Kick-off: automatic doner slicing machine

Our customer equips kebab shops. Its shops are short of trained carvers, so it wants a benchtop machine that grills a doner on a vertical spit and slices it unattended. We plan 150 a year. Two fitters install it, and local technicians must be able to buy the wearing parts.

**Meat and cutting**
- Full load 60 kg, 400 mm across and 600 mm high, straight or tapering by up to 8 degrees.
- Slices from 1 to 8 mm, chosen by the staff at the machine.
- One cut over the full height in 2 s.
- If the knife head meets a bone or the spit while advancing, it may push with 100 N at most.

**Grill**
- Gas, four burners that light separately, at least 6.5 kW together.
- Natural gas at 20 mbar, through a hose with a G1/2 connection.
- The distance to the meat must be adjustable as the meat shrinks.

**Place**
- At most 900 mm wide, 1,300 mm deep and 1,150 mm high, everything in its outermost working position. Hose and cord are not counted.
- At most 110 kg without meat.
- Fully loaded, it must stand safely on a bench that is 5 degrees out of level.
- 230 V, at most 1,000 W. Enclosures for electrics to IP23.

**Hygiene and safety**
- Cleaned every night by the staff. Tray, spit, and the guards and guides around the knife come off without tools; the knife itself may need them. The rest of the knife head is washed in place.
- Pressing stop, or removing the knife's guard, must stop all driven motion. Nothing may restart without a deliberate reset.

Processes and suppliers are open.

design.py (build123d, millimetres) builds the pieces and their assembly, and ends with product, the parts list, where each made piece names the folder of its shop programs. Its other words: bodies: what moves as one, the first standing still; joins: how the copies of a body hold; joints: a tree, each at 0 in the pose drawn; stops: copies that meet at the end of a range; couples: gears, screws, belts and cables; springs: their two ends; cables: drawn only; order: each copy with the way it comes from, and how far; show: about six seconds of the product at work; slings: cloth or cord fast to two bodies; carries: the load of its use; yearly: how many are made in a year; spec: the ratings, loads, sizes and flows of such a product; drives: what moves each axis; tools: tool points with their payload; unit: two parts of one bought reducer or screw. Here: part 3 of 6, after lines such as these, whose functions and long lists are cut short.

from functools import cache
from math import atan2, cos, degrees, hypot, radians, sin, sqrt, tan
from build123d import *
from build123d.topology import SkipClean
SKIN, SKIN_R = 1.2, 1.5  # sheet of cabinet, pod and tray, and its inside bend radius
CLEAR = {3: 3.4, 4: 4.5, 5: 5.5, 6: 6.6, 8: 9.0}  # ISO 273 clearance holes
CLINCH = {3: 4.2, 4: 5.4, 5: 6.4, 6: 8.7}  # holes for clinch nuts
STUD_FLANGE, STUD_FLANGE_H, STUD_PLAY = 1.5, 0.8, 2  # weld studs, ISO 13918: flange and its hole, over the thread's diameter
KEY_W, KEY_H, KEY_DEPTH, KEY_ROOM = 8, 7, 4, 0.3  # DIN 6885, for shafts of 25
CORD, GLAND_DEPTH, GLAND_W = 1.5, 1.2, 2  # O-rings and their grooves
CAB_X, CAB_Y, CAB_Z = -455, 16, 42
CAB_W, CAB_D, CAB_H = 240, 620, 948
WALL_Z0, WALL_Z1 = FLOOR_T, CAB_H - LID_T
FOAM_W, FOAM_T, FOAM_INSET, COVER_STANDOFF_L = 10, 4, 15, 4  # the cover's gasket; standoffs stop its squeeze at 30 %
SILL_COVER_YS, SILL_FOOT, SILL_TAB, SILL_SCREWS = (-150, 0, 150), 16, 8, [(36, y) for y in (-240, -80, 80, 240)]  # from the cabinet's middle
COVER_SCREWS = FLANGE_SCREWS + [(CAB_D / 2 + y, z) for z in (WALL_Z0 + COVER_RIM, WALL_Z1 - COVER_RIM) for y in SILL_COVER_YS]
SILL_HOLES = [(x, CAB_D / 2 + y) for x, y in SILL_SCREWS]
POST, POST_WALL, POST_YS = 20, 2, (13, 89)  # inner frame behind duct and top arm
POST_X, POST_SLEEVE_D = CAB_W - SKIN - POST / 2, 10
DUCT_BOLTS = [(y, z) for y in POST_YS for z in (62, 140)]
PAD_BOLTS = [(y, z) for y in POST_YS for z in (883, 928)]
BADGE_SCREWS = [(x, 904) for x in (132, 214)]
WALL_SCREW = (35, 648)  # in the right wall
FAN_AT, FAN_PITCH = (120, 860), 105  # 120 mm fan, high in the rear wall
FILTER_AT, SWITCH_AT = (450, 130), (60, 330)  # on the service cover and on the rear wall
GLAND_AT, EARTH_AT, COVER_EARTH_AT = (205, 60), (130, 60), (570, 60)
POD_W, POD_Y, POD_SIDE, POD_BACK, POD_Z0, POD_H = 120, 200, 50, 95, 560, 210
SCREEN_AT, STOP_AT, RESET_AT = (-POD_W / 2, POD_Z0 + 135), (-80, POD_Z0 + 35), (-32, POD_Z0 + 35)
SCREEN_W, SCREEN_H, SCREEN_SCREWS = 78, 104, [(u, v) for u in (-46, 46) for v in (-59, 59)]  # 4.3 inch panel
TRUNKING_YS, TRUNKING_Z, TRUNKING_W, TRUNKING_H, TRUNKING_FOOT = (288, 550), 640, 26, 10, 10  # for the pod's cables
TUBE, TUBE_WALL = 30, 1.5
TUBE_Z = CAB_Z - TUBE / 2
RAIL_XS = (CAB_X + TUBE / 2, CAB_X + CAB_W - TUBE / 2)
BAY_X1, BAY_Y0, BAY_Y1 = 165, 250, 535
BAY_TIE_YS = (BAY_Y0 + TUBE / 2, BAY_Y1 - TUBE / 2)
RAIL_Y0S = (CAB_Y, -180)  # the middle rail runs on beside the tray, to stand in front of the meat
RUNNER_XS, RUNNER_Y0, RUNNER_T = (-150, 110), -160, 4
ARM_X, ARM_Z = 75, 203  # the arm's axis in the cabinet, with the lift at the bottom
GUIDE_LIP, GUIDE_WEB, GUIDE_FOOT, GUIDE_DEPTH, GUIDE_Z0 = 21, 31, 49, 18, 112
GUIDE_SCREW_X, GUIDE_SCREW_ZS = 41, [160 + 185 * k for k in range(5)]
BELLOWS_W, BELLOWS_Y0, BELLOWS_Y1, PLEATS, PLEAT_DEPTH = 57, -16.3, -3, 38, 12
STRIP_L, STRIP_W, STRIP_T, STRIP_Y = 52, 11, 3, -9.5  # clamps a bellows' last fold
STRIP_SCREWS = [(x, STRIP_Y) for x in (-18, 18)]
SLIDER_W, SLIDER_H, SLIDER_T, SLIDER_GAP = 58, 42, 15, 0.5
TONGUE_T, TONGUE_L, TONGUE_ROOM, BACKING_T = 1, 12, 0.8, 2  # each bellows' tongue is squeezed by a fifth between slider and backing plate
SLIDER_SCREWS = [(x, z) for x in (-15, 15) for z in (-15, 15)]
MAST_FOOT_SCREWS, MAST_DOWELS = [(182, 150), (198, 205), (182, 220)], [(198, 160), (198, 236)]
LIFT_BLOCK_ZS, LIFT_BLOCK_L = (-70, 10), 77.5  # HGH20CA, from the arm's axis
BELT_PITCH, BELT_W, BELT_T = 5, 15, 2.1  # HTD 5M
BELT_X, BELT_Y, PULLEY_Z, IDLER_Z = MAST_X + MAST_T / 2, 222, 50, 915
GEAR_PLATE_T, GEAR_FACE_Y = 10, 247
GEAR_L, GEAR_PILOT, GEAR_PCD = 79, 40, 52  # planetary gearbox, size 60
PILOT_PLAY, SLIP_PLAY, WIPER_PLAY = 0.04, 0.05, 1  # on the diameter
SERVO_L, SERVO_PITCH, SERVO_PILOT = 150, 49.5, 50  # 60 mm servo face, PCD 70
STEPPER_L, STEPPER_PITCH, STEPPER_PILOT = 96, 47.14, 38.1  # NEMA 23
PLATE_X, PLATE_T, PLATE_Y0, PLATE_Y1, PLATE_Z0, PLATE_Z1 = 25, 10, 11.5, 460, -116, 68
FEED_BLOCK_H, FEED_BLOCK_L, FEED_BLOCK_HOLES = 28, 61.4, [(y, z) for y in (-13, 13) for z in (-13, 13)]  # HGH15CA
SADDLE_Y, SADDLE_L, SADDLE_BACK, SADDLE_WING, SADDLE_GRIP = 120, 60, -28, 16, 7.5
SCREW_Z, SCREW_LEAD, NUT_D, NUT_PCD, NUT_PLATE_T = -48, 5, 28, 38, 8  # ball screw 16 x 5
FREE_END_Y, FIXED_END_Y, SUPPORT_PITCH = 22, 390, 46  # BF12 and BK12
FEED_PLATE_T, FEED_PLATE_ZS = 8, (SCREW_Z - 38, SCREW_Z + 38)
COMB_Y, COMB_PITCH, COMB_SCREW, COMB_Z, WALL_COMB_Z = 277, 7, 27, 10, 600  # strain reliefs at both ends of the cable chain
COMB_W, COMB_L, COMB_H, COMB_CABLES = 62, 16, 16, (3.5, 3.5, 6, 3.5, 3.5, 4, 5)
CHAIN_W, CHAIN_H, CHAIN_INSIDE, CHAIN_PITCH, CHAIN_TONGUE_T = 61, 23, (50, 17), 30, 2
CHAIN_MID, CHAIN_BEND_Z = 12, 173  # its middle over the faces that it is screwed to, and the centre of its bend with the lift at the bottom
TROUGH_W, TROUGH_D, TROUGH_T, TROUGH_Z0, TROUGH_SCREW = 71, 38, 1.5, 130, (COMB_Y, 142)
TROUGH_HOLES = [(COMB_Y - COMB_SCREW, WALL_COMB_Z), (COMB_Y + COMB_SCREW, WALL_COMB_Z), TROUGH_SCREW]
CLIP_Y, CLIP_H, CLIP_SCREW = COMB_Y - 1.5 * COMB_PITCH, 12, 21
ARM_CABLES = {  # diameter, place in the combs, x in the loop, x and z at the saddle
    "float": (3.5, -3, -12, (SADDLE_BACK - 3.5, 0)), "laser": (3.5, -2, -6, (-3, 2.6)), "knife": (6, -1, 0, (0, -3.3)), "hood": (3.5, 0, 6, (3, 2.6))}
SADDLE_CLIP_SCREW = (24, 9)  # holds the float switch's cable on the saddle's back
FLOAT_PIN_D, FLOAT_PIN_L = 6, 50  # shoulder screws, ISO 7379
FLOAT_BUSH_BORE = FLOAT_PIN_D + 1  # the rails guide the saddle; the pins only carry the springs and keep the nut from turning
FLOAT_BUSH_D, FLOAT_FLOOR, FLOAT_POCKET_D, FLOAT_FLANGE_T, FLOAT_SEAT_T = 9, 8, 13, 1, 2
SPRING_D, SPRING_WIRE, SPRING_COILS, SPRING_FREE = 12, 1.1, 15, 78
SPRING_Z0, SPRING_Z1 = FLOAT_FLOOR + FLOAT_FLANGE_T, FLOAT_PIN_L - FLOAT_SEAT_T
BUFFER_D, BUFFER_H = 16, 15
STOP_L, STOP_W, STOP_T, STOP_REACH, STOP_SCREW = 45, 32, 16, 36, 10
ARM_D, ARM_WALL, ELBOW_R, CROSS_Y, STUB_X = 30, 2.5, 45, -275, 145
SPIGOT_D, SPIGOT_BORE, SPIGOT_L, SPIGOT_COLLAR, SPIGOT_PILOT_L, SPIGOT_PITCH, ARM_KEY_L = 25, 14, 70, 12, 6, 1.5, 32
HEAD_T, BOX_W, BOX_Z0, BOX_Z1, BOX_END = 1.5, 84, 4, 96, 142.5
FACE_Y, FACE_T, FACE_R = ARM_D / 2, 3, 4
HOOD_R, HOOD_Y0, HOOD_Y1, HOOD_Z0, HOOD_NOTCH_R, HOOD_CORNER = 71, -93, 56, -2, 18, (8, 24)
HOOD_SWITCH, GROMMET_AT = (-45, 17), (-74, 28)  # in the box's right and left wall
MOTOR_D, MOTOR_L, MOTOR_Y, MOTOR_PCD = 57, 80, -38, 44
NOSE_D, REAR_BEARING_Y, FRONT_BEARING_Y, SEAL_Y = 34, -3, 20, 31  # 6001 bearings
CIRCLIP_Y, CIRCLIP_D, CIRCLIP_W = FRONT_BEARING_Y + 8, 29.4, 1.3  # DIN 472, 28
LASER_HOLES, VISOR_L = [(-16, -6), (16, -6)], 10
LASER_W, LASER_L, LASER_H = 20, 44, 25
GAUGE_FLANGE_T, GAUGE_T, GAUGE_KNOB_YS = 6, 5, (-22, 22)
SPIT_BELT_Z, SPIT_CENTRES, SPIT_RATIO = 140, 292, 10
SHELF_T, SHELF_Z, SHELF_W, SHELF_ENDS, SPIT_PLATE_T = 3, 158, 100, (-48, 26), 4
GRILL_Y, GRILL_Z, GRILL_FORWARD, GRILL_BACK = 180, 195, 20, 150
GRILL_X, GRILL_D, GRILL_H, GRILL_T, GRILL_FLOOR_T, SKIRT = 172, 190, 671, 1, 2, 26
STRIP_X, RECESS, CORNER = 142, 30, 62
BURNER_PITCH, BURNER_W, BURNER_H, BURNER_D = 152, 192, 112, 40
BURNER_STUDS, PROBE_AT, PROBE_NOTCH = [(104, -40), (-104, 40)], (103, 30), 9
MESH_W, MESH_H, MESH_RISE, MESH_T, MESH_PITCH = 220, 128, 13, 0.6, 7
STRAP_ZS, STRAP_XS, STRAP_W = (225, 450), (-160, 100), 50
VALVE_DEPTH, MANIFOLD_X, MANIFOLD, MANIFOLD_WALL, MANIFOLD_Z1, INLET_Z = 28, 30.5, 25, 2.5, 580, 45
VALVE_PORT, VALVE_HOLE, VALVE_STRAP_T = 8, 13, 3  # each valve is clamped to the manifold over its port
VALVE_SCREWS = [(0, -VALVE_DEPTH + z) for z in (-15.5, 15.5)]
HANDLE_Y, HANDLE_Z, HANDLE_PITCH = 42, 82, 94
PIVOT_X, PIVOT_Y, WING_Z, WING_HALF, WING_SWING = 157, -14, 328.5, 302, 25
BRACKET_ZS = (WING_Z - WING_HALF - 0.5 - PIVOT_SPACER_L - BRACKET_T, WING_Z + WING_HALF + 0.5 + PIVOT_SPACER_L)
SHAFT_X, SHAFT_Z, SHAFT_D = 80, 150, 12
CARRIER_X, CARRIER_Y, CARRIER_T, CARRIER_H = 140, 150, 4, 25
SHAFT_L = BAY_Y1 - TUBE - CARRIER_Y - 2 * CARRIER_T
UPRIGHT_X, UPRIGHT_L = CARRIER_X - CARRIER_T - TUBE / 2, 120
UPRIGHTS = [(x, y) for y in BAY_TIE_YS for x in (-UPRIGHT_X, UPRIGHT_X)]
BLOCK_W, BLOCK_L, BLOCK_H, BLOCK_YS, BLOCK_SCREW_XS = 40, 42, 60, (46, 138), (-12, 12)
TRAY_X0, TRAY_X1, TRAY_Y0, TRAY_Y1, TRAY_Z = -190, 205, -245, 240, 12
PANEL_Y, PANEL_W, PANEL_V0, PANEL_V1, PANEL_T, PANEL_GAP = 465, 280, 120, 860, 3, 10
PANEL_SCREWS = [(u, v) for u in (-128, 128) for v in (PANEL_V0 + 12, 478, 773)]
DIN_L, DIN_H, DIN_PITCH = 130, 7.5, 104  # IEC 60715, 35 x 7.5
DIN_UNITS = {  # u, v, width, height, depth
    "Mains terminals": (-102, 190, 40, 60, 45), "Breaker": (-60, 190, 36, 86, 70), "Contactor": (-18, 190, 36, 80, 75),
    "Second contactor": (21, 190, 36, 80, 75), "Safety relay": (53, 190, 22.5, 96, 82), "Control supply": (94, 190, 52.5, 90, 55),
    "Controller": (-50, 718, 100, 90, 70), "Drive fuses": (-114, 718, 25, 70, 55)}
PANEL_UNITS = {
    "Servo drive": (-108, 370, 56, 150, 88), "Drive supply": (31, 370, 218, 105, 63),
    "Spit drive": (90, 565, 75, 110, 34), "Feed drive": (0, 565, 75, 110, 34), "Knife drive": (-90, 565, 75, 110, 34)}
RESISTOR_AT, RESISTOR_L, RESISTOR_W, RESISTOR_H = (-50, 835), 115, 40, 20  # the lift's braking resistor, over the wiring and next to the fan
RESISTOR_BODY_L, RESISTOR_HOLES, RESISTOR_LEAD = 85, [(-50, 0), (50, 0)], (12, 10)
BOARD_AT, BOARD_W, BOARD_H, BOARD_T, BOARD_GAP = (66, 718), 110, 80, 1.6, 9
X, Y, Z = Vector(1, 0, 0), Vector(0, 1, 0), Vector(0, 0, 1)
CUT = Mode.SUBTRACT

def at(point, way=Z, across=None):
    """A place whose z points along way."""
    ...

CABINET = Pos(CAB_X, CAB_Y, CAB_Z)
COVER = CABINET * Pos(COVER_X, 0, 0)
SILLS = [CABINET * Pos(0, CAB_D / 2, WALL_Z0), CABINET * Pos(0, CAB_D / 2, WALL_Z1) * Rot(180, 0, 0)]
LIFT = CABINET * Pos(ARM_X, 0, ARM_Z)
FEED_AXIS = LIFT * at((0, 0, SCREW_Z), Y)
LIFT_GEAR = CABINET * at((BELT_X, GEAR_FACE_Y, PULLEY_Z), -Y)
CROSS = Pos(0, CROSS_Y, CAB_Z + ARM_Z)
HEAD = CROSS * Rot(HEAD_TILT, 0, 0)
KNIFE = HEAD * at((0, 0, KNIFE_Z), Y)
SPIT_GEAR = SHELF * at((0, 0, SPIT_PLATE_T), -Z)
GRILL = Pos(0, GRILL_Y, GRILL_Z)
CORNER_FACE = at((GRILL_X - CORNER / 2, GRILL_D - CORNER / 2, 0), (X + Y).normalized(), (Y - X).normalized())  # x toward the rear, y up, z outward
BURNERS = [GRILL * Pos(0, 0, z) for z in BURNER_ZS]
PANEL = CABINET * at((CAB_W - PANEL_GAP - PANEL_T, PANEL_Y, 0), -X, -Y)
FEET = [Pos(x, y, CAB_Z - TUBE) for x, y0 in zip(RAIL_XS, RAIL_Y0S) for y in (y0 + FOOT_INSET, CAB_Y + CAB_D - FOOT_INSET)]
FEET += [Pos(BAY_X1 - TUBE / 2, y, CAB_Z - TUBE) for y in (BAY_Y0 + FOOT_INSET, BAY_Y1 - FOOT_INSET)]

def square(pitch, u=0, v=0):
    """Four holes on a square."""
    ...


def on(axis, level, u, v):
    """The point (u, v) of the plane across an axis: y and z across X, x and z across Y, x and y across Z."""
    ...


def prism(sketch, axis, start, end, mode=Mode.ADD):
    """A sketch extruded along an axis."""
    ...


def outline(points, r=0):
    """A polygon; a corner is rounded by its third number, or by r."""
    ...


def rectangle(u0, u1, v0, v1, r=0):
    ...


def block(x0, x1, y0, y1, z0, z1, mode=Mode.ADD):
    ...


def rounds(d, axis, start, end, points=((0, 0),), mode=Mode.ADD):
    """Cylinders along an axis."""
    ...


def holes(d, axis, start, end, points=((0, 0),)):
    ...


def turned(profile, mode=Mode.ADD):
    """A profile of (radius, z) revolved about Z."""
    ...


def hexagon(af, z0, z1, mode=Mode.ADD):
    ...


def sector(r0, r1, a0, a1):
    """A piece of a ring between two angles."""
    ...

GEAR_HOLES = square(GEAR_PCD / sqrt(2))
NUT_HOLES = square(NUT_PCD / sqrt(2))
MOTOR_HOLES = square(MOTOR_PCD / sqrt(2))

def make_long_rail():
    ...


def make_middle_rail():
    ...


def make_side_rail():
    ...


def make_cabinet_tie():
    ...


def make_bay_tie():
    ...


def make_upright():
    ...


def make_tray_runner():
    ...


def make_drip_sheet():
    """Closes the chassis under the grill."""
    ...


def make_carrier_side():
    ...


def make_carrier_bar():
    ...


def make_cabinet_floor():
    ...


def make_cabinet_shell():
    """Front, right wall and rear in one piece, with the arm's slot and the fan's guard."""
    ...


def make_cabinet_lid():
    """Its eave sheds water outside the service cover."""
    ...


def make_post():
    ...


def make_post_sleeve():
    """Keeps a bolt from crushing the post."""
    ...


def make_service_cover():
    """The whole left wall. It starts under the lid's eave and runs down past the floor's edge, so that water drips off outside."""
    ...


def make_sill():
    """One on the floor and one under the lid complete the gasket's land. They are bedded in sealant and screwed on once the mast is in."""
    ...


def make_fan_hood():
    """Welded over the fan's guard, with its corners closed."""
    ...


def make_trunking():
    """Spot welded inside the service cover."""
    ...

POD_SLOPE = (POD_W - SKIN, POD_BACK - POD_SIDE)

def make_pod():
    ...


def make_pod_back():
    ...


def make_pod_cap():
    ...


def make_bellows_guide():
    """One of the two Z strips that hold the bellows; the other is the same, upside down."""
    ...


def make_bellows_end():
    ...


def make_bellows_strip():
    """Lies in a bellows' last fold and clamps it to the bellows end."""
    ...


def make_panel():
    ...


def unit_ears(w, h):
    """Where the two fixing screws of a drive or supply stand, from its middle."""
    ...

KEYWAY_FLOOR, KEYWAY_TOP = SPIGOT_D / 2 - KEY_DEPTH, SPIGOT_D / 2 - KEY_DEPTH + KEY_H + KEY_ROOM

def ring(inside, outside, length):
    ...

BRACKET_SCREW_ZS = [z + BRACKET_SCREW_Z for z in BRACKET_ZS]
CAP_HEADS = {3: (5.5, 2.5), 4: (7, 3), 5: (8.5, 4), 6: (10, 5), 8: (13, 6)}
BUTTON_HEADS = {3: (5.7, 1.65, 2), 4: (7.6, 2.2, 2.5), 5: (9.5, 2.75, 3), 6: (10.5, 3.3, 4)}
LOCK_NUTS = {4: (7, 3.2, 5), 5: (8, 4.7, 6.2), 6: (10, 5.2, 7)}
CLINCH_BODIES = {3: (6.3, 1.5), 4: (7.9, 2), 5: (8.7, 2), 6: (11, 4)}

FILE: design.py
@cache
def cap_screw(d, length):
    head, key = CAP_HEADS[d]
    with BuildPart() as screw:
        turned([(0, -length), (0.38 * d, -length), (d / 2, 0.12 * d - length), (d / 2, 0), (head / 2, 0), (head / 2, 0.9 * d), (head / 2 - 0.1 * d, d), (0, d)])
        hexagon(key, 0.45 * d, d, CUT)
    return screw.part


@cache
def button_screw(d, length):
    head, high, key = BUTTON_HEADS[d]
    with BuildPart() as screw:
        turned([(0, -length), (0.38 * d, -length), (d / 2, 0.12 * d - length), (d / 2, 0), (head / 2, 0), (head / 2, 0.15 * high), (0.45 * head, 0.4 * high),
                (0.34 * head, 0.75 * high), (0.6 * key, high), (0, high)])
        hexagon(key, 0.35 * high, high, CUT)
    return screw.part


@cache
def hex_screw(d, length, af, high):
    with BuildPart() as screw:
        turned([(0, -length), (0.38 * d, -length), (d / 2, 0.12 * d - length), (d / 2, 0), (0, 0)])
        hexagon(af, 0, high)
    return screw.part


def shoulder_screw():
    """Origin on the shoulder's face."""
    r = FLOAT_PIN_D / 2 - 0.01
    with BuildPart() as screw:
        turned([(0, -9.5), (1.9, -9.5), (2.5, -8.9), (2.5, 0), (r, 0), (r, FLOAT_PIN_L), (5, FLOAT_PIN_L), (5, FLOAT_PIN_L + 4.5), (0, FLOAT_PIN_L + 4.5)])
        hexagon(3, FLOAT_PIN_L + 2, FLOAT_PIN_L + 4.5, CUT)
    return screw.part


@cache
def set_screw(d, length):
    with BuildPart() as screw:
        turned([(0, -length), (0.38 * d, -length), (d / 2, 0.12 * d - length), (d / 2, 0), (0, 0)])
        hexagon(d / 2, -d / 2, 0, CUT)
    return screw.part


@cache
def nut(d, af, high):
    with BuildPart() as part:
        hexagon(af, 0, high)
        holes(d, Z, 0, high)
    return part.part


@cache
def flange_nut(d, af, high, flange_d, flange_t):
    with BuildPart() as part:
        rounds(flange_d, Z, 0, flange_t)
        hexagon(af, flange_t, high)
        holes(d, Z, 0, high)
    return part.part


@cache
def lock_nut(d):
    af, metal, high = LOCK_NUTS[d]
    with BuildPart() as part:
        hexagon(af, 0, metal)
        rounds(0.9 * af, Z, metal, high)
        holes(d, Z, 0, high)
    return part.part


@cache
def sleeve(inside, outside, length):
    """Washers, standoffs, bearing rings, bushings and seals."""
    with BuildPart() as part:
        turned(ring(inside, outside, length))
    return part.part


@cache
def pin(d, length):
    r = d / 2 + 0.02
    with BuildPart() as part:
        turned([(0, 0), (0.4 * d, 0), (r, 0.1 * d), (r, length - 0.1 * d), (0.4 * d, length), (0, length)])
    return part.part


@cache
def stud(d, length):
    """A weld stud, standing on its sheet."""
    r = (d + STUD_FLANGE) / 2
    with BuildPart() as part:
        turned([(0, 0), (r, 0), (r, STUD_FLANGE_H), (d / 2, STUD_FLANGE_H), (d / 2, length - 0.12 * d), (0.38 * d, length), (0, length)])
    return part.part


@cache
def o_ring(bore):
    with BuildPart() as part:
        Torus((bore + CORD) / 2, CORD / 2)
    return part.part


def slotted_nut():
    """KM5."""
    with BuildPart() as part:
        turned(ring(SPIGOT_D, 38, 7))
        with PolarLocations(19, 4, 45):
            Box(4, 5, 14, mode=CUT)
    return part.part


@cache
def revolved(*profile):
    """Bought parts that are plain bodies of revolution."""
    with BuildPart() as part:
        turned(profile)
    return part.part


def clinch_nut(d=4):
    body, high = CLINCH_BODIES[d]
    return revolved((d / 2, -0.9), (CLINCH[d] / 2, -0.9), (CLINCH[d] / 2, 0), (body / 2, 0), (body / 2, high), (d / 2, high))


def circlip():
    with BuildPart() as part:
        prism(sector(12, CIRCLIP_D / 2, 20, 340), Z, 0, 1.2)
    return part.part


def rivet_nut():
    return revolved((4, -1.5), (7.5, -1.5), (7.5, 0), (5.5, 0), (5.5, 14), (4, 14))


def levelling_foot():
    return revolved((0, -12), (16, -12), (16, -8), (7, -5), (4, -5), (4, 18), (0, 18))


def rubber_foot():
    return revolved((0, -8), (8.4, -8), (10, 0), (0, 0))


def buffer():
    return revolved((0, -12), (3, -12), (3, 0), (BUFFER_D / 2, 0), (BUFFER_D / 2, BUFFER_H), (0, BUFFER_H))


def proximity_switch(length):
    """Origin on the sensing face."""
    return revolved((0, 0), (4, 0), (4, length), (0, length))


def float_bush():
    bore, r = FLOAT_BUSH_BORE / 2 + 0.03, FLOAT_BUSH_D / 2 + 0.02
    return revolved((bore, 1), (r, 1), (r, FLOAT_FLOOR), (SPRING_D / 2, FLOAT_FLOOR), (SPRING_D / 2, SPRING_Z0), (bore, SPRING_Z0))


def hood_switch():
    """Origin on the box's outer face, where its collar seals."""
    with BuildPart() as part:
        rounds(12, Z, -18, 13)
        hexagon(17, 0, 4)
    return part.part


def hood_magnet():
    """Origin on the hood's inner face."""
    return revolved((3, 0), (10, 0), (10, 10), (5.5, 10), (5.5, 5), (CLEAR[4] / 2, 5), (CLEAR[4] / 2, 1), (3, 1))


def plunger():
    """Origin on the shaft that its acetal tip presses."""
    return revolved((0, 0), (1.5, 0), (2, 1), (3, 1), (3, 14), (0, 14))


def plaque():
    with BuildPart() as part:
        block(1 - BURNER_W / 2, BURNER_W / 2 - 1, RECESS + GRILL_T, RECESS + 13, 1 - BURNER_H / 2, BURNER_H / 2 - 1)
        block(-1, 1, RECESS, RECESS + 3, -BURNER_H / 2, BURNER_H / 2, CUT)
        holes(3, Y, RECESS, RECESS + 13, [(x, z) for x in (-72, -48, -24, 24, 48, 72) for z in (-36, -12, 12, 36)])
    return part.part


@cache
def tube_plug():
    inside = TUBE / 2 - TUBE_WALL
    with BuildPart() as plug:
        prism(rectangle(-TUBE / 2, TUBE / 2, -TUBE / 2, TUBE / 2, 3), Z, 0, 2)
        prism(rectangle(-inside, inside, -inside, inside, TUBE_WALL), Z, -10, 0)
        block(-11, 11, -11, 11, -10, 0, CUT)
    return plug.part


@cache
def thumb_screw(d, length, head, high, neck):
    r = d / 2 + 2
    with BuildPart() as knob:
        turned([(0, -length), (d / 2, -length), (d / 2, 0), (r, 0), (r, neck), (head / 2, neck), (head / 2, high - 1), (head / 2 - 1, high), (0, high)])
        with PolarLocations(head / 2 + 0.6, 12):
            Cylinder(1.1, high, align=(Align.CENTER, Align.CENTER, Align.MIN), mode=CUT)
    return knob.part


def knurled_nut():
    """DIN 466, M5."""
    return revolved((2.5, 0), (5, 0), (5, 6.5), (10, 6.5), (10, 11.5), (2.5, 11.5))


@cache
def stop_collar():
    with BuildPart() as collar:
        turned(ring(SHAFT_D, 22, 12))
        holes(6, X, -11, 0, [(0, 6)])
    return collar.part


@cache
def key(length):
    with BuildPart() as part:
        with BuildSketch() as plan:
            SlotOverall(length, KEY_W, rotation=90)
        prism(plan.sketch, X, KEYWAY_FLOOR, KEYWAY_FLOOR + KEY_H)
    return part.part


# ------------------------------------------------------------------ guides, screws and belts
COUPLING_SCREWS, SUN_SCREW = [(0, 7), (0, 23)], (0, 12 - GEAR_L)


def profile_rail(w, h, length, spots, d, sunk):
    """Along y, standing on z = 0."""
    waist = [(w / 2, 0), (w / 2, 0.3 * h), (w / 2 - 2, 0.45 * h), (w / 2 - 2, 0.62 * h), (w / 2, 0.75 * h), (w / 2, h)]
    with BuildPart() as rail:
        prism(outline(waist + [(-x, z) for x, z in waist[::-1]]), Y, 0, length)
        holes(d + 0.5, Z, 0, h, [(0, y) for y in spots])
        holes(2 * d - 0.5, Z, h - sunk, h, [(0, y) for y in spots])
    return rail.part

@cache
def rail_block(rail_w, rail_h, w, h, length, pitch, d):
    """Origin on the rail's underside; pitch is across and along."""
    x = rail_w / 2 + 0.05
    waist = [(x, 0), (x, 0.3 * rail_h), (x - 2, 0.45 * rail_h + 0.05), (x - 2, 0.62 * rail_h - 0.05), (x, 0.75 * rail_h - 0.05), (x, rail_h + 0.3)]
    with BuildPart() as part:
        block(-w / 2, w / 2, -length / 2, length / 2, 4.5, h)
        prism(outline(waist + [(-u, z) for u, z in waist[::-1]]), Y, -length / 2, length / 2, CUT)
        for end in (-1, 1):
            block(-w / 2, w / 2, end * (length / 2 - 10), end * length / 2, h - 0.8, h, CUT)
        holes(d, Z, h - d - 1, h, [(a * pitch[0] / 2, b * pitch[1] / 2) for a in (-1, 1) for b in (-1, 1)])
    return part.part


def ball_screw():
    """z is the carriage's y."""
    start, end = FREE_END_Y + 20, FIXED_END_Y
    return revolved((0, start - 14), (5, start - 14), (5, start), (8, start), (8, end), (6, end), (6, end + 39), (5, end + 39), (5, end + 54), (0, end + 54))


def ball_nut():
    """Origin on the face of the flange that bears."""
    with BuildPart() as part:
        rounds(48, Z, 0, 10)
        block(-20, 20, -24, 24, 0, 10, Mode.INTERSECT)
        rounds(NUT_D, Z, -32, 0)
        holes(16.2, Z, -32, 10)
        holes(CLEAR[5], Z, 0, 10, NUT_HOLES)
    return part.part


def screw_support(length, race, spots):
    """z along the screw, foot toward +x."""
    with BuildPart() as part:
        block(PLATE_X - 32.5, PLATE_X, -30, 30, 0, length)
        block(PLATE_X - 43, PLATE_X, -17, 17, 0, length)
        holes(race + 0.1, Z, 0, length)
        holes(CLEAR[6], X, -20, PLATE_X, [(y, z) for y in (-SUPPORT_PITCH / 2, SUPPORT_PITCH / 2) for z in spots])
    return part.part


def fixed_race():
    """Inner rings of the paired bearings with their lock nut."""
    return revolved((6, 0), (9, 0), (9, 25.5), (11, 25.5), (11, 34), (6, 34))


def coupling(outside, first, second):
    """A jaw coupling, 30 long, with a bore from each end and a set screw on -x in each hub."""
    r = outside / 2
    with BuildPart() as part:
        turned([(first / 2, 0), (8, 0), (8, 1), (r, 1), (r, 12), (r - 1, 12), (r - 1, 18), (r, 18), (r, 30), (second / 2, 30), (second / 2, 15.5),
                (first / 2, 14.5)])
        holes(4, X, -r, 0, COUPLING_SCREWS)
    return part.part


@cache
def pulley(d, teeth, bore, keyway, flange):
    """HTD 5M, about the belt's middle; keyway is its width and its reach from the axis."""
    with BuildPart() as part:
        rounds(d, Z, -8.5, 8.5)
        with PolarLocations(d / 2 - 0.5, teeth):
            Cylinder(1.55, 17, mode=CUT)
        if flange:
            rounds(d + 5, Z, 8.5, 10)
            rounds(d + 5, Z, -10, -8.5)
        else:
            rounds(31, Z, -10, -8.5)
        holes(bore, Z, -10, 10)
        if keyway and flange:
            holes(4, X, -d / 2, 0)  # set screw, in a gap between two teeth
        if keyway:
            block(0, keyway[1], -keyway[0] / 2, keyway[0] / 2, -10, 10, CUT)
    return part.part


def belt(d0, d1, centres):
    """Round one pulley at the origin and one on +x; its teeth lie in the pulleys' grooves."""
    def loop(r0, r1):
        c = (r0 - r1) / centres
        s = sqrt(1 - c * c)
        with BuildSketch() as sketch:
            with BuildLine():
                near = ThreePointArc((r0 * c, r0 * s), (-r0, 0), (r0 * c, -r0 * s))
                far = ThreePointArc((centres + r1 * c, r1 * s), (centres + r1, 0), (centres + r1 * c, -r1 * s))
                Line(near @ 0, far @ 0)
                Line(near @ 1, far @ 1)
            make_face()
        return sketch.sketch
    with BuildPart() as part:
        prism(loop(d0 / 2 + BELT_T, d1 / 2 + BELT_T), Z, -BELT_W / 2, BELT_W / 2)
        prism(loop(d0 / 2, d1 / 2), Z, -BELT_W / 2, BELT_W / 2, CUT)
    return part.part


def belt_clamp():
    with BuildPart() as part:
        block(0, 6, -18, 18, -20, 20)
        holes(1.5, Y, -8, 8, [(0, BELT_PITCH * k) for k in range(-3, 4)])
        holes(4, X, 0, 6, square(24))
    return part.part


def bellows(length):
    """Pleats along z, from the slider's face at z = 0. A tongue reaches behind the slider, and the last fold takes the clamp strip."""
    fold, tongue, inner = length - STRIP_T - 2 * TONGUE_T, -SLIDER_GAP - TONGUE_T, BELLOWS_Y0 + TONGUE_T
    zigzag = [(BELLOWS_Y0 + PLEAT_DEPTH * (k % 2), fold * k / (2 * PLEATS)) for k in range(2 * PLEATS + 1)]
    with BuildPart() as part:
        prism(outline([*zigzag, (BELLOWS_Y0, length), (BELLOWS_Y1, length), (BELLOWS_Y1, length - TONGUE_T), (inner, length - TONGUE_T),
                       *[(y + TONGUE_T, z) for y, z in zigzag[:0:-1]], (-SLIDER_GAP, zigzag[1][1]), (-SLIDER_GAP, -TONGUE_L), (tongue, -TONGUE_L), (tongue, 0)]),
              X, -BELLOWS_W / 2, BELLOWS_W / 2)
        holes(ARM_D + 2, Y, tongue, 0, [(0, -SLIDER_H / 2)])
        holes(3, Y, tongue, 0, [(x, z - SLIDER_H / 2) for x, z in SLIDER_SCREWS if z > 0])
        holes(CLEAR[3], Z, length - TONGUE_T, length, STRIP_SCREWS)
    return part.part


def elbow():
    """From heading -y at the origin's left to heading +x."""
    with BuildPart() as part:
        with BuildSketch(Plane.XZ):
            with Locations((-ELBOW_R, 0)):
                Circle(ARM_D / 2)
                Circle(ARM_D / 2 - ARM_WALL, mode=CUT)
        revolve(axis=Axis.Z, revolution_arc=90)
    return part.part


# ------------------------------------------------------------------ motors and gearboxes: shaft along +z from the face at z = 0
def square_motor(size, length, pitch, hole, pilot, shaft):
    """Flange, a body with its corners cut away for the screws, and two sockets on +y."""
    half, cut = size / 2, pitch / 2 - hole - 0.5
    plan = [(half, -cut), (half, cut), (cut, cut), (cut, half), (-cut, half), (-cut, cut), (-half, cut), (-half, -cut), (-cut, -cut), (-cut, -half),
            (cut, -half), (cut, -cut)]
    with BuildPart() as part:
        prism(rectangle(-half, half, -half, half, 3), Z, -5, 0)
        prism(outline(plan, 2), Z, -length, -5)
        rounds(pilot, Z, 0, 1.6)
        holes(hole, Z, -5, 0, square(pitch))
        holes(size / 2 + 0.6, Z, 25 - length, -8)
        holes(shaft + 0.1, Z, 15 - length, 1.6)
        for z in (10 - length, 30 - length):
            block(-8, 8, half, half + 10, z - 7, z + 7)
    return part.part


@cache
def servo():
    return square_motor(60, SERVO_L, SERVO_PITCH, 5.5, SERVO_PILOT, 14)


@cache
def stepper():
    return square_motor(57, STEPPER_L, STEPPER_PITCH, 4.5, STEPPER_PILOT, 8)


def rotor(size, length, shaft, reach):
    return revolved((0, 16 - length), (shaft / 2, 16 - length), (shaft / 2, 26 - length), (size / 4, 26 - length), (size / 4, -9), (shaft / 2, -9),
                    (shaft / 2, reach), (0, reach))


def servo_rotor():
    """With its key, 5 x 5."""
    with BuildPart() as part:
        add(rotor(60, SERVO_L, 14, 30))
        block(5, 9, -2.5, 2.5, 8, 28)
    return part.part


def knife_motor():
    """Its socket lies on top, on -y."""
    with BuildPart() as part:
        rounds(MOTOR_D, Z, -MOTOR_L, 0)
        block(-8, 8, 2 - MOTOR_D / 2, -MOTOR_D / 2 - 8, 2 - MOTOR_L, 18 - MOTOR_L)
        rounds(24.96, Z, 0, 2)
        holes(MOTOR_D / 2 + 0.6, Z, 25 - MOTOR_L, -8)
        holes(8.1, Z, 15 - MOTOR_L, 2)
        holes(4, Z, -12, 0, MOTOR_HOLES)
    return part.part


def gearbox(pilot, pitch, d):
    with BuildPart() as part:
        rounds(60, Z, -47, 0)
        prism(rectangle(-30, 30, -30, 30, 4), Z, -GEAR_L, -47)
        rounds(GEAR_PILOT, Z, 0, 3)
        holes(17.1, Z, -5, 3)
        holes(40.4, Z, -46, -5)
        holes(26, Z, -GEAR_L, -46)
        holes(6, X, -30, 0, [SUN_SCREW])
        holes(pilot + PILOT_PLAY, Z, -GEAR_L, 3 - GEAR_L)
        holes(5, Z, -12, 0, GEAR_HOLES)
        holes(d, Z, -GEAR_L, 12 - GEAR_L, square(pitch))
    return part.part


@cache
def gearbox_output():
    """Planet carrier and keyed shaft."""
    with BuildPart() as part:
        turned([(0, -45), (20, -45), (20, -5.2), (8.5, -5.2), (8.5, 5), (7, 5), (7, 35), (0, 35)])
        block(5, 9, -2.5, 2.5, 12, 35)
    return part.part


def gearbox_input(bore, keyed=False):
    """Sun gear with its hub; a set screw holds it on the motor's shaft."""
    with BuildPart() as part:
        turned([(bore / 2, 4 - GEAR_L), (12.5, 4 - GEAR_L), (12.5, -45.5), (0, -45.5), (0, -48), (bore / 2, -48)])
        holes(5, X, -13, 0, [SUN_SCREW])
        if keyed:
            block(0, 9.3, -2.5, 2.5, 4 - GEAR_L, -48, CUT)
    return part.part


# ------------------------------------------------------------------ gas
def burner():
    """A pressed box with its mixing tube, which points at the valve's injector."""
    front, back = RECESS + GRILL_T, RECESS + GRILL_T + BURNER_D
    with BuildPart() as part:
        block(-110, 110, front, front + 2, -BURNER_H / 2 - 6, BURNER_H / 2 + 6)
        block(-BURNER_W / 2, BURNER_W / 2, front, back, -BURNER_H / 2, BURNER_H / 2)
        with Locations(CORNER_FACE * Pos(0, 0, -98)):
            Cylinder(13, 88)
            Cylinder(12, 88, mode=CUT)
        block(1 - BURNER_W / 2, BURNER_W / 2 - 1, front, back - 1, 1 - BURNER_H / 2, BURNER_H / 2 - 1, CUT)
        holes(4 + STUD_PLAY, Y, front, front + 2, BURNER_STUDS)
        holes(6.2, Y, front, front + 2, [PROBE_AT])
    return part.part


def mesh_guard():
    half, w, field = MESH_H / 2, MESH_PITCH / 2 - 0.8, MESH_W / 2
    r = (half ** 2 + MESH_RISE ** 2) / (2 * MESH_RISE)
    corners = [(-w, 0), (0, -1.5 * w), (w, 0), (0, 1.5 * w), (-w, 0)]

    def spot(x, z):
        return Vector(x, r - MESH_RISE - sqrt(r * r - z * z), z)

    def eye(x, z):
        return Wire([Edge.make_three_point_arc(spot(x + a, z + b), spot(x + (a + c) / 2, z + (b + d) / 2), spot(x + c, z + d)) for (a, b),
                     (c, d) in zip(corners, corners[1:])])

    eyes = [eye(field / 2 + MESH_PITCH * (i - 7 + k % 2 / 2), 0.75 * MESH_PITCH * (k - 11)) for k in range(23) for i in range(15 - k % 2)]
    bow = Face.extrude(Edge.make_three_point_arc(spot(0, -half), spot(0, 0), spot(0, half)), X * field)
    right = Solid.extrude(bow.make_holes(eyes), -Y * MESH_T)
    with SkipClean():
        return right.fuse(right.translate(-X * field, transform=True), glue=True)


VALVE_SEAT = MANIFOLD_X - MANIFOLD / 2


def gas_valve():
    """Origin on the panel's inner face. Gas enters through the flange on +x and leaves by the injector toward -z; the magnet unit hangs below."""
    port = [(0, -VALVE_DEPTH)]
    with BuildPart() as part:
        block(-12, 12, -12, 12, -42, 0)
        block(12, VALVE_SEAT, -9, 9, -VALVE_DEPTH - 20, 20 - VALVE_DEPTH)
        holes(VALVE_PORT + 2 * GLAND_W, X, VALVE_SEAT - GLAND_DEPTH, VALVE_SEAT, port)
        rounds(VALVE_PORT - 0.2, X, 12, VALVE_SEAT + MANIFOLD_WALL, port)
        holes(4, X, 8, VALVE_SEAT, VALVE_SCREWS)
        rounds(12, Z, 0, 8)
        rounds(8, Z, -56, -42)
        rounds(14, Y, -32, -12, port)
        holes(12.1, Z, -38, -8)
        holes(8.1, Z, -8, 8)
        holes(4, Z, -53, -38)
        holes(1.1, Z, -56, -53)  # 1.9 kW of natural gas at 20 mbar
        holes(4, X, 0, VALVE_SEAT + MANIFOLD_WALL, port)
        prism(sector(5, 9.2, 90, 210), Z, -12.1, -8, CUT)
    return part.part


def valve_strap():
    """Behind the manifold, in its valve's frame."""
    back = VALVE_SEAT + MANIFOLD
    with BuildPart() as part:
        prism(rectangle(-7, 7, -VALVE_DEPTH - 20, 20 - VALVE_DEPTH, 4), X, back, back + VALVE_STRAP_T)
        holes(CLEAR[4], X, back, back + VALVE_STRAP_T, VALVE_SCREWS)
    return part.part


def valve_plug():
    """Drawn shut; a quarter turn to the left brings its port to the inlet."""
    with BuildPart() as part:
        turned([(2.5, -37.95), (6, -37.95), (6, -8.05), (4, -8.05), (4, 22), (0, 22), (0, 3 - VALVE_DEPTH), (2.5, 3 - VALVE_DEPTH)])
        holes(4, Y, -6, 0, [(0, -VALVE_DEPTH)])
        prism(sector(5, 9, 90, 120), Z, -12, -8.05)
        block(-4, 4, 2.5, 4, 10, 22, CUT)
    return part.part


def gas_knob():
    with BuildPart() as part:
        turned([(0, 10), (21, 10), (21, 13), (18, 16), (0, 16)])
        prism(rectangle(-21, 21, -4, 4, 3), Z, 16, 29)
        rounds(14, Z, 16, 25)
        holes(8, Z, 10, 22)
        block(-4, 4, 2.5, 4.5, 10, 22)
    return part.part


@cache
def thermocouple():
    """Origin on the burner's flange; its tip is bent over into the flame."""
    with BuildPart() as part:
        turned([(0, -2), (4, -2), (4, 0), (3, 0), (3, 8), (2, 8), (2, 16), (0, 16)])
        with BuildLine() as path:
            FilletPolyline((0, 0, -2), (0, 0, -6), (-22, 0, -6), radius=3)
        with BuildSketch(Plane.XY.offset(-2)):
            Circle(1.5)
        sweep(path=path.line)
    return part.part


def handle():
    """A bridge handle on x = 0, reaching toward +x."""
    z = HANDLE_PITCH / 2
    with BuildPart() as part:
        with BuildSketch() as bow:
            with BuildLine():
                Polyline((32, -z + 2), (22, -z - 7), (0, -z - 9), (0, -z + 7), (22, -z + 8))
                ThreePointArc((22, -z + 8), (20, 0), (22, z - 8))
                Polyline((22, z - 8), (0, z - 7), (0, z + 9), (22, z + 7), (32, z - 2))
                ThreePointArc((32, z - 2), (33, 0), (32, -z + 2))
            make_face()
        prism(bow.sketch, Y, -10, 10)
        chamfer(part.edges().filter_by(lambda e: abs(e.center().Y) > 9 and e.center().X > 1), 2)
        holes(6, X, 0, 14, [(0, -z), (0, z)])
    return part.part


# ------------------------------------------------------------------ electrics
@cache
def din_rail():
    hat = [(-17.5, DIN_H - 1), (-13.5, DIN_H - 1), (-13.5, 0), (13.5, 0), (13.5, DIN_H - 1), (17.5, DIN_H - 1),
           (17.5, DIN_H), (12.5, DIN_H), (12.5, 1), (-12.5, 1), (-12.5, DIN_H), (-17.5, DIN_H)]
    with BuildPart() as rail:
        prism(outline(hat), X, -DIN_L / 2, DIN_L / 2)
        holes(CLEAR[4], Z, 0, 1, [(-DIN_PITCH / 2, 0), (DIN_PITCH / 2, 0)])
    return rail.part


def unit_body(w, h, z0, z1):
    """A case with a row of terminals above and below."""
    block(-w / 2, w / 2, 10 - h / 2, h / 2 - 10, z0, z1)
    block(-w / 2, w / 2, -h / 2, h / 2, z0, min(z1 - 3, z0 + 30))
    count = int(w // 7)
    top = min(z1 - 3, z0 + 30)
    holes(3.5, Z, top - 3, top, [(7 * (k - (count - 1) / 2), side * (h / 2 - 5)) for k in range(count) for side in (-1, 1)])


def din_unit(name):
    _, _, w, h, depth = DIN_UNITS[name]
    with BuildPart() as part:
        unit_body(w, h, 3, depth)
        block(-w / 2 + 2, w / 2 - 2, -22, 22, depth, depth + 6)
        block(-w / 2, w / 2, -17.5, 17.5, DIN_H - 1, DIN_H, CUT)
        block(-w / 2, w / 2, -16.9, 16.9, 3, DIN_H, CUT)  # the latches catch under the rail's lips
    return part.part


def panel_unit(name):
    _, _, w, h, depth = PANEL_UNITS[name]
    with BuildPart() as part:
        unit_body(w, h, 0, depth)
        block(-w / 2, w / 2, -h / 2 - 11, h / 2 + 11, 0, 2)
        holes(CLEAR[4], Z, 0, 2, unit_ears(w, h))
        for k in range(-3, 4):
            block(-w / 2 + 8, w / 2 - 8, 10 * k - 2, 10 * k + 2, depth - 2, depth, CUT)
    return part.part


def braking_resistor():
    """Takes the energy that the lift gives back on its way down. Its lead leaves toward -x."""
    with BuildPart() as part:
        block(-RESISTOR_L / 2, RESISTOR_L / 2, -RESISTOR_W / 2, RESISTOR_W / 2, 0, 2)
        block(-RESISTOR_BODY_L / 2, RESISTOR_BODY_L / 2, -RESISTOR_W / 2, RESISTOR_W / 2, 0, RESISTOR_H)
        holes(CLEAR[4], Z, 0, 2, RESISTOR_HOLES)
    return part.part


@cache
def cable_comb():
    """A split strain relief for seven cables that run along y."""
    with BuildPart() as part:
        block(-COMB_W / 2, COMB_W / 2, -COMB_L / 2, COMB_L / 2, 0, COMB_H)
        for k, d in enumerate(COMB_CABLES, -3):
            holes(d + 0.2, Y, -COMB_L, COMB_L, [(COMB_PITCH * k, CHAIN_MID - CHAIN_TONGUE_T)])
        holes(CLEAR[4], Z, 0, COMB_H, [(-COMB_SCREW, 0), (COMB_SCREW, 0)])
    return part.part


CHAIN_XS = (ARM_X + PLATE_X + PLATE_T + CHAIN_MID, CAB_W - PANEL_GAP - TROUGH_T - CHAIN_MID)  # its runs at the carriage and in the trough
CHAIN_R = (CHAIN_XS[1] - CHAIN_XS[0]) / 2


def chain_run(side, comb_z):
    """A straight run up from the bend's centre, on the side -1 or 1 of it, and the end bracket that its comb's screws clamp."""
    x, face, top, (w, h) = side * CHAIN_R, side * (CHAIN_R + CHAIN_MID), comb_z - CHAIN_BEND_Z - COMB_L / 2 - 2, CHAIN_INSIDE
    block(x - CHAIN_H / 2, x + CHAIN_H / 2, -CHAIN_W / 2, CHAIN_W / 2, 0, top)
    block(x - h / 2, x + h / 2, -w / 2, w / 2, 0, top, CUT)
    for k in range(int(top // CHAIN_PITCH)):
        block(x - CHAIN_H, x + CHAIN_H, -w / 2, w / 2, top - CHAIN_PITCH * (k + 0.8), top - CHAIN_PITCH * (k + 0.3), CUT)
    block(face, face - side * CHAIN_TONGUE_T, -COMB_W / 2, COMB_W / 2, top - 5, top + COMB_L + 2)
    holes(CLEAR[4], X, x, face, [(y, comb_z - CHAIN_BEND_Z) for y in (-COMB_SCREW, COMB_SCREW)])


def cable_chain():
    w, h = CHAIN_INSIDE
    with BuildPart() as part:
        prism(sector(CHAIN_R - CHAIN_H / 2, CHAIN_R + CHAIN_H / 2, 180, 360), Y, -CHAIN_W / 2, CHAIN_W / 2)
        prism(sector(CHAIN_R - h / 2, CHAIN_R + h / 2, 180, 360), Y, -w / 2, w / 2, CUT)
        for a in range(189, 360, 36):
            prism(sector(CHAIN_R - CHAIN_H, CHAIN_R + CHAIN_H, a, a + 18), Y, -w / 2, w / 2, CUT)
        chain_run(1, WALL_COMB_Z)
    return part.part


def chain_end():
    """The link and bracket on the carriage."""
    with BuildPart() as part:
        chain_run(-1, ARM_Z + COMB_Z)
        block(-2 * CHAIN_R, 0, -CHAIN_W, CHAIN_W, 0, 0.5, CUT)
    return part.part


def saddle_clip():
    """A P-clip, in the saddle's frame."""
    (d, *_, spot), (y, z) = ARM_CABLES["float"], SADDLE_CLIP_SCREW
    with BuildPart() as part:
        rounds(2 * d - 0.4, Y, y - 4, y + 4, [spot])
        block(SADDLE_BACK - 2, SADDLE_BACK, y - 4, y + 4, spot[1], z + 5)
        holes(d + 0.2, Y, y - 4, y + 4, [spot])
        holes(CLEAR[4], X, SADDLE_BACK - 2, SADDLE_BACK, [SADDLE_CLIP_SCREW])
    return part.part


def cable_clip():
    """A split clamp on the carriage's top edge, for four cables that run along x."""
    with BuildPart() as part:
        block(-PLATE_T / 2, PLATE_T / 2, -CLIP_SCREW - 5, CLIP_SCREW + 5, 0, CLIP_H)
        for d, k, *_ in ARM_CABLES.values():
            holes(d + 0.2, X, -PLATE_T, PLATE_T, [(COMB_Y + COMB_PITCH * k - CLIP_Y, CLIP_H / 2)])
        holes(CLEAR[4], Z, 0, CLIP_H, [(0, -CLIP_SCREW), (0, CLIP_SCREW)])
    return part.part


def arm_plug():
    """Origin on the spigot's end; it grips the head's three cables."""
    with BuildPart() as part:
        rounds(SPIGOT_BORE + 0.4, Y, -6, 0)
        rounds(SPIGOT_BORE + 6, Y, 0, 2)
        for name in ("laser", "knife", "hood"):
            d, *_, spot = ARM_CABLES[name]
            holes(d + 0.2, Y, -6, 2, [spot])
    return part.part


def fan():
    with BuildPart() as part:
        prism(rectangle(-60, 60, -60, 60, 6), Z, 0, 25)
        holes(116, Z, 0, 25)
        holes(CLEAR[4], Z, 0, 25, square(FAN_PITCH))
        rounds(42, Z, 1, 25)
        block(-59, 59, -2, 2, 22, 25)
        block(-2, 2, -59, 59, 22, 25)
        for k in range(7):
            with Locations(Rot(0, 0, 360 * k / 7) * Pos(37, 0, 11) * Rot(35, 0, 0)):
                Box(36, 24, 1.5)
    return part.part


def filter_grille():
    with BuildPart() as part:
        prism(rectangle(-62, 62, -62, 62, 5), Z, 0, 10)
        holes(CLEAR[4], Z, 0, 10, square(FAN_PITCH))
        for k in range(-4, 5):
            block(-44, 44, 10 * k - 3, 10 * k + 3, 0, 10, CUT)
    return part.part


def cover_gasket():
    """One closed loop, inside the ring of the cover's screws."""
    with BuildPart() as part:
        for inset, mode in ((FOAM_INSET, Mode.ADD), (FOAM_INSET + FOAM_W, CUT)):
            prism(rectangle(inset, CAB_D - inset, WALL_Z0 + inset, WALL_Z1 - inset), X, SKIN, SKIN + FOAM_T, mode)
    return part.part


def gland():
    with BuildPart() as part:
        hexagon(24, 0, 5)
        turned([(0, -10), (10, -10), (10, 5), (11.5, 5), (11.5, 18), (8, 24), (0, 24)])
        holes(9, Z, -10, 24)
    return part.part


def grommet(inside, hole, wall):
    r = hole / 2
    return revolved((inside / 2, -1.5), (r + 0.7, -1.5), (r + 0.7, 0), (r, 0), (r, wall), (r + 2, wall), (r + 2, wall + 1.5), (inside / 2, wall + 1.5))


def screen():
    with BuildPart() as part:
        prism(rectangle(-53, 53, -66, 66, 4), Z, 0, 5)
        prism(rectangle(0.3 - SCREEN_W / 2, SCREEN_W / 2 - 0.3, 0.3 - SCREEN_H / 2, SCREEN_H / 2 - 0.3, 2), Z, -30, 0)
        block(-28, 28, -48, 48, 4, 5, CUT)
        holes(CLEAR[4], Z, 0, 5, SCREEN_SCREWS)
    return part.part


def stop_button():
    return revolved((0, -36), (10, -36), (10, -14), (11, -14), (11, 0), (15, 0), (15, 8), (9, 8), (9, 16), (20, 16), (20, 22), (14, 27), (0, 28))


def reset_button():
    return revolved((0, -36), (10, -36), (10, -14), (11, -14), (11, 0), (15, 0), (15, 10), (11, 10), (11, 9), (0, 9))


def main_switch():
    with BuildPart() as part:
        rounds(28, Z, -42, -14)
        rounds(30, Z, -14, 0)
        prism(rectangle(-24, 24, -24, 24, 3), Z, 0, 5)
        rounds(26, Z, 5, 12)
        prism(rectangle(-5, 5, -22, 16, 3), Z, 12, 26)
    return part.part


def laser_sensor():
    with BuildPart() as part:
        prism(rectangle(-LASER_L / 2, LASER_L / 2, -LASER_H / 2, LASER_H / 2, 2), X, -LASER_W / 2, LASER_W / 2)
        holes(3, X, -LASER_W / 2, 6 - LASER_W / 2, LASER_HOLES)
        block(-5, 5, LASER_L / 2 - 0.5, LASER_L / 2, -3, 9, CUT)
    return part.part


# ------------------------------------------------------------------ places of repeated parts
def places(frame, way, level, points):
    """Places at points of one face; their z points out of it, along way."""
    axis = Vector(abs(way.X), abs(way.Y), abs(way.Z))
    return [frame * at(on(axis, level, *p), way) for p in points]


def each(part, spots):
    return [spot * part for spot in spots]


GUIDE_SCREWS = [(ARM_X + side * GUIDE_SCREW_X, z) for side in (-1, 1) for z in GUIDE_SCREW_ZS]
GUIDE_MIDDLE = CABINET * Pos(ARM_X, 0, (GUIDE_Z0 + CAB_H) / 2)
UPSIDE_DOWN = Rot(0, 180, 0)
BELLOWS_Z0, BELLOWS_Z1 = GUIDE_Z0 + SKIN, CAB_H - SKIN
BELLOWS_ENDS = [CABINET * Pos(ARM_X, 0, GUIDE_Z0), CABINET * Pos(ARM_X, 0, CAB_H) * UPSIDE_DOWN]
COMB_SCREWS = (COMB_Y - COMB_SCREW, COMB_Y + COMB_SCREW)
COMB_X = CAB_W - PANEL_GAP
PLATE_BACK = PLATE_X + PLATE_T
LIFT_PULLEY = LIFT_GEAR * Pos(0, 0, GEAR_FACE_Y - BELT_Y)
PINION = SPIT_GEAR * Pos(0, 0, SHELF_Z + SPIT_PLATE_T - SPIT_BELT_Z)
SERVO = LIFT_GEAR * Pos(0, 0, -GEAR_L)
SPIT_MOTOR = SPIT_GEAR * Pos(0, 0, -GEAR_L) * Rot(0, 0, 180)
FEED_MOTOR = FEED_AXIS * Pos(0, 0, PLATE_Y1 + FEED_PLATE_T) * Rot(180, 0, 0)
KNIFE_MOTOR = KNIFE * Pos(0, 0, MOTOR_Y)
END_FACE = CROSS * Pos(0, -BOX_END, 0)
EAR_X, WALL_X = HOOD_R - HEAD_T - FACE_T, BOX_W / 2 - HEAD_T  # inner faces
MAGNET = HEAD * at((HOOD_R - HEAD_T, *HOOD_SWITCH), -X)
NUT_FACE = SADDLE_Y + SADDLE_L / 2 + NUT_PLATE_T
STOP_SCREWS = [at((STOP_L, y, -STOP_T / 2), X) for y in (-STOP_SCREW, STOP_SCREW)]
BURNER_STUD_SPOTS = [spot for frame in BURNERS for spot in places(frame, Y, RECESS + GRILL_T, BURNER_STUDS)]
GAUGE = CROSS * Pos(STUB_X + GAUGE_FLANGE_T, 0, 0)
POD = COVER * Pos(0, POD_Y, POD_Z0)
SCREEN = COVER * at((SCREEN_AT[0], POD_Y, SCREEN_AT[1]), -Y)
FEED_COUPLING = FEED_AXIS * Pos(0, 0, FIXED_END_Y + 40)
KNIFE_COUPLING = KNIFE * at((0, 0, REAR_BEARING_Y), -Z, -Y)
CHAIN = CABINET * Pos(CHAIN_XS[0] + CHAIN_R, COMB_Y, CHAIN_BEND_Z)
WALL_COMB_X, CARRIAGE_COMB_X = COMB_X - TROUGH_T - CHAIN_TONGUE_T, PLATE_BACK + CHAIN_TONGUE_T
BOARD = PANEL * Pos(*BOARD_AT, BOARD_GAP)
BRACKETS = [GRILL * Pos(side * PIVOT_X, 0, z) for side in (-1, 1) for z in BRACKET_ZS]
BRACKET_SCREWS = [(side * PIVOT_X, z) for side in (-1, 1) for z in BRACKET_SCREW_ZS]
STRAP_SCREWS = [(x, z) for x in STRAP_XS for z in STRAP_ZS]
SHAFT_Y0 = CARRIER_Y + CARRIER_T
SHAFT_ENDS = [(x, SHAFT_Z) for x in (-SHAFT_X, SHAFT_X)]
COLLAR_YS = (GRILL_Y + BLOCK_YS[0] - BLOCK_L / 2 - GRILL_FORWARD - 12, GRILL_Y + BLOCK_YS[1] + BLOCK_L / 2 + GRILL_BACK)
COLLARS = [at((x, y, SHAFT_Z), Y, Z) for x in (-SHAFT_X, SHAFT_X) for y in COLLAR_YS]
TUBE_ENDS = [at((x, y, TUBE_Z), way) for x, y0 in zip(RAIL_XS, RAIL_Y0S) for y, way in ((y0, -Y), (CAB_Y + CAB_D, Y))]
TUBE_ENDS += [at((BAY_X1 - TUBE / 2, y, TUBE_Z), way) for y, way in ((BAY_Y0, -Y), (BAY_Y1, Y))]
TUBE_ENDS += [Pos(x, y, CAB_Z + UPRIGHT_L) for x, y in UPRIGHTS]
EARTH_STUDS = [CABINET * at((EARTH_AT[0], CAB_D - SKIN, EARTH_AT[1]), -Y), COVER * at((SKIN, *COVER_EARTH_AT), X)]
WORLD = Location()

if __name__ == "__main__":
    lift_block = rail_block(20, 17.5, 44, 30, LIFT_BLOCK_L, (32, 36), 5)
    feed_block = rail_block(15, 15, 34, FEED_BLOCK_H, FEED_BLOCK_L, (26, 26), 4)
    assembly = Compound(children=[
        # chassis
        Pos(RAIL_XS[0], RAIL_Y0S[0], TUBE_Z) * make_long_rail(),  # Long rail-1
        Pos(RAIL_XS[1], RAIL_Y0S[1], TUBE_Z) * make_middle_rail(),  # Middle rail-1
        *each(make_cabinet_tie(), [Pos(CAB_X + TUBE, y, TUBE_Z) for y in (CAB_Y + TUBE / 2, CAB_Y + CAB_D - TUBE / 2)]),  # Cabinet tie
        *each(make_bay_tie(), [Pos(CAB_X + CAB_W, y, TUBE_Z) for y in BAY_TIE_YS]),  # Bay tie
        Pos(BAY_X1 - TUBE / 2, BAY_Y0, TUBE_Z) * make_side_rail(),  # Side rail-1
        *each(make_upright(), [Pos(x, y, CAB_Z) for x, y in UPRIGHTS]),  # Upright
        *each(make_tray_runner(), [Pos(x, RUNNER_Y0, TRAY_Z) for x in RUNNER_XS]),  # Tray runner
        Pos(0, BAY_Y0, CAB_Z) * make_drip_sheet(),  # Drip sheet-1
        *each(make_carrier_side(), [Pos(side * (CARRIER_X - CARRIER_T / 2), CARRIER_Y, SHAFT_Z) for side in (-1, 1)]),  # Carrier side
        *each(make_carrier_bar(), [Pos(0, y, SHAFT_Z) for y in (CARRIER_Y, SHAFT_Y0 + SHAFT_L)]),  # Carrier bar
        *each(rivet_nut(), FEET),  # Rivet nut
        *each(levelling_foot(), FEET),  # Levelling foot
        *each(rubber_foot(), [Pos(x, RUNNER_Y0 + 20, TRAY_Z - RUNNER_T) for x in RUNNER_XS]),  # Runner foot
        *each(tube_plug(), TUBE_ENDS),  # Tube plug
        # cabinet
        CABINET * make_cabinet_floor(),  # Cabinet floor-1
        *each(clinch_nut(6), places(CABINET, -Z, 0, MAST_FOOT_SCREWS)),  # Floor nut
        CABINET * make_cabinet_shell(),  # Cabinet shell-1
        CABINET * Pos(0, 0, WALL_Z1) * make_cabinet_lid(),  # Cabinet lid-1
        *each(make_post(), [CABINET * Pos(POST_X, y, 0) for y in POST_YS]),  # Post

        *each(make_post_sleeve(), places(CABINET, X, POST_X - POST / 2, sorted(DUCT_BOLTS + PAD_BOLTS))),  # Post sleeve
        *each(clinch_nut(), places(CABINET, Y, SKIN, GUIDE_SCREWS + BADGE_SCREWS)),  # Shell nut
        *each(button_screw(4, 6), places(CABINET, -Y, 0, BADGE_SCREWS)),  # Badge screw
        CABINET * at((CAB_W - SKIN, *WALL_SCREW), -X) * clinch_nut(3),  # Wall nut-1
        CABINET * at((CAB_W, *WALL_SCREW), X) * button_screw(3, 6),  # Wall screw-1
        *each(make_sill(), SILLS),  # Sill
        *each(clinch_nut(), [spot for frame in SILLS for spot in places(frame, Z, SKIN, SILL_SCREWS)]),  # Sill nut
        *each(button_screw(4, 8), places(CABINET, -Z, 0, SILL_HOLES) + places(CABINET, Z, CAB_H, SILL_HOLES)),  # Sill screw
        *each(sleeve(4, 7.1, COVER_STANDOFF_L), places(CABINET, -X, 2 * SKIN, COVER_SCREWS)),  # Cover standoff
        *each(sleeve(5, 7.1, PANEL_GAP), places(PANEL, Z, -PANEL_T - PANEL_GAP, PANEL_SCREWS)),  # Panel standoff
        *each(sleeve(4, 7.1, PANEL_GAP), places(CABINET, -X, CAB_W, TROUGH_HOLES)),  # Comb standoff
        *each(stud(5, 16), EARTH_STUDS),  # Earth stud
        *each(lock_nut(5), [spot * Pos(0, 0, STUD_FLANGE_H + 1) for spot in EARTH_STUDS]),  # Earth nut
        *each(sleeve(5.3, 10, 1), [spot * Pos(0, 0, STUD_FLANGE_H) for spot in EARTH_STUDS]),  # Earth lug
        *each(make_bellows_guide(), [GUIDE_MIDDLE, GUIDE_MIDDLE * UPSIDE_DOWN]),  # Bellows guide
        *each(cap_screw(4, 6), places(CABINET, -Y, -SKIN, GUIDE_SCREWS)),  # Guide screw
        *each(make_bellows_end(), BELLOWS_ENDS),  # Bellows end
        *each(make_bellows_strip(), [spot * Pos(0, 0, SKIN + TONGUE_T) for spot in BELLOWS_ENDS]),  # Bellows strip
        *each(button_screw(3, 6), [spot for frame in BELLOWS_ENDS for spot in places(frame, -Z, 0, STRIP_SCREWS)]),  # Strip screw
        LIFT * UPSIDE_DOWN * Pos(0, 0, SLIDER_H / 2) * bellows(ARM_Z - SLIDER_H / 2 - BELLOWS_Z0),  # Lower bellows-1
        LIFT * Pos(0, 0, SLIDER_H / 2) * bellows(BELLOWS_Z1 - ARM_Z - SLIDER_H / 2),  # Upper bellows-1
        COVER * make_service_cover(),  # Service cover-1
        COVER * cover_gasket(),  # Cover gasket-1
        COVER * Pos(SKIN, 0, TRUNKING_Z) * make_trunking(),  # Trunking-1
        *each(button_screw(4, 6), places(COVER, -X, 0, COVER_SCREWS)),  # Cover screw
        POD * make_pod(),  # Pod-1
        POD * Pos(SKIN - POD_W, POD_SIDE, 0) * Rot(0, 0, degrees(atan2(*POD_SLOPE[::-1]))) * make_pod_back(),  # Pod back-1
        *each(make_pod_cap(), [POD * Pos(0, 0, z) for z in (-SKIN, POD_H)]),  # Pod cap
        SCREEN * screen(),  # Screen-1
        *each(clinch_nut(), places(SCREEN, -Z, -SKIN, SCREEN_SCREWS)),  # Screen nut
        *each(button_screw(4, 10), places(SCREEN, Z, 5, SCREEN_SCREWS)),  # Screen screw
        COVER * at((STOP_AT[0], POD_Y, STOP_AT[1]), -Y) * stop_button(),  # Stop button-1
        COVER * at((RESET_AT[0], POD_Y, RESET_AT[1]), -Y) * reset_button(),  # Reset button-1
        *each(nut(22, 27, 6), places(COVER, Y, POD_Y + SKIN, [STOP_AT, RESET_AT])),  # Stop nut
        CABINET * at((SWITCH_AT[0], CAB_D, SWITCH_AT[1]), Y) * main_switch(),  # Main switch-1
        CABINET * at((SWITCH_AT[0], CAB_D - SKIN, SWITCH_AT[1]), -Y) * nut(30, 36, 6),  # Switch nut-1
        COVER * at((0, *FILTER_AT), -X) * filter_grille(),  # Air filter-1
        *each(clinch_nut(), places(COVER, X, SKIN, square(FAN_PITCH, *FILTER_AT))),  # Filter nut
        *each(button_screw(4, 16), places(COVER, -X, -10, square(FAN_PITCH, *FILTER_AT))),  # Filter screw
        CABINET * at((FAN_AT[0], CAB_D - SKIN, FAN_AT[1]), -Y) * fan(),  # Fan-1
        *each(button_screw(4, 30), places(CABINET, -Y, CAB_D - SKIN - 25, square(FAN_PITCH, *FAN_AT))),  # Fan screw
        *each(clinch_nut(), places(CABINET, Y, CAB_D, square(FAN_PITCH, *FAN_AT))),  # Fan nut
        CABINET * Pos(FAN_AT[0], CAB_D, FAN_AT[1]) * make_fan_hood(),  # Fan hood-1
        CABINET * at((GLAND_AT[0], CAB_D, GLAND_AT[1]), Y) * gland(),  # Mains gland-1
        CABINET * at((GLAND_AT[0], CAB_D - SKIN, GLAND_AT[1]), -Y) * nut(20, 26, 5),  # Gland nut-1
        # electrics
        PANEL * make_panel(),  # Panel-1
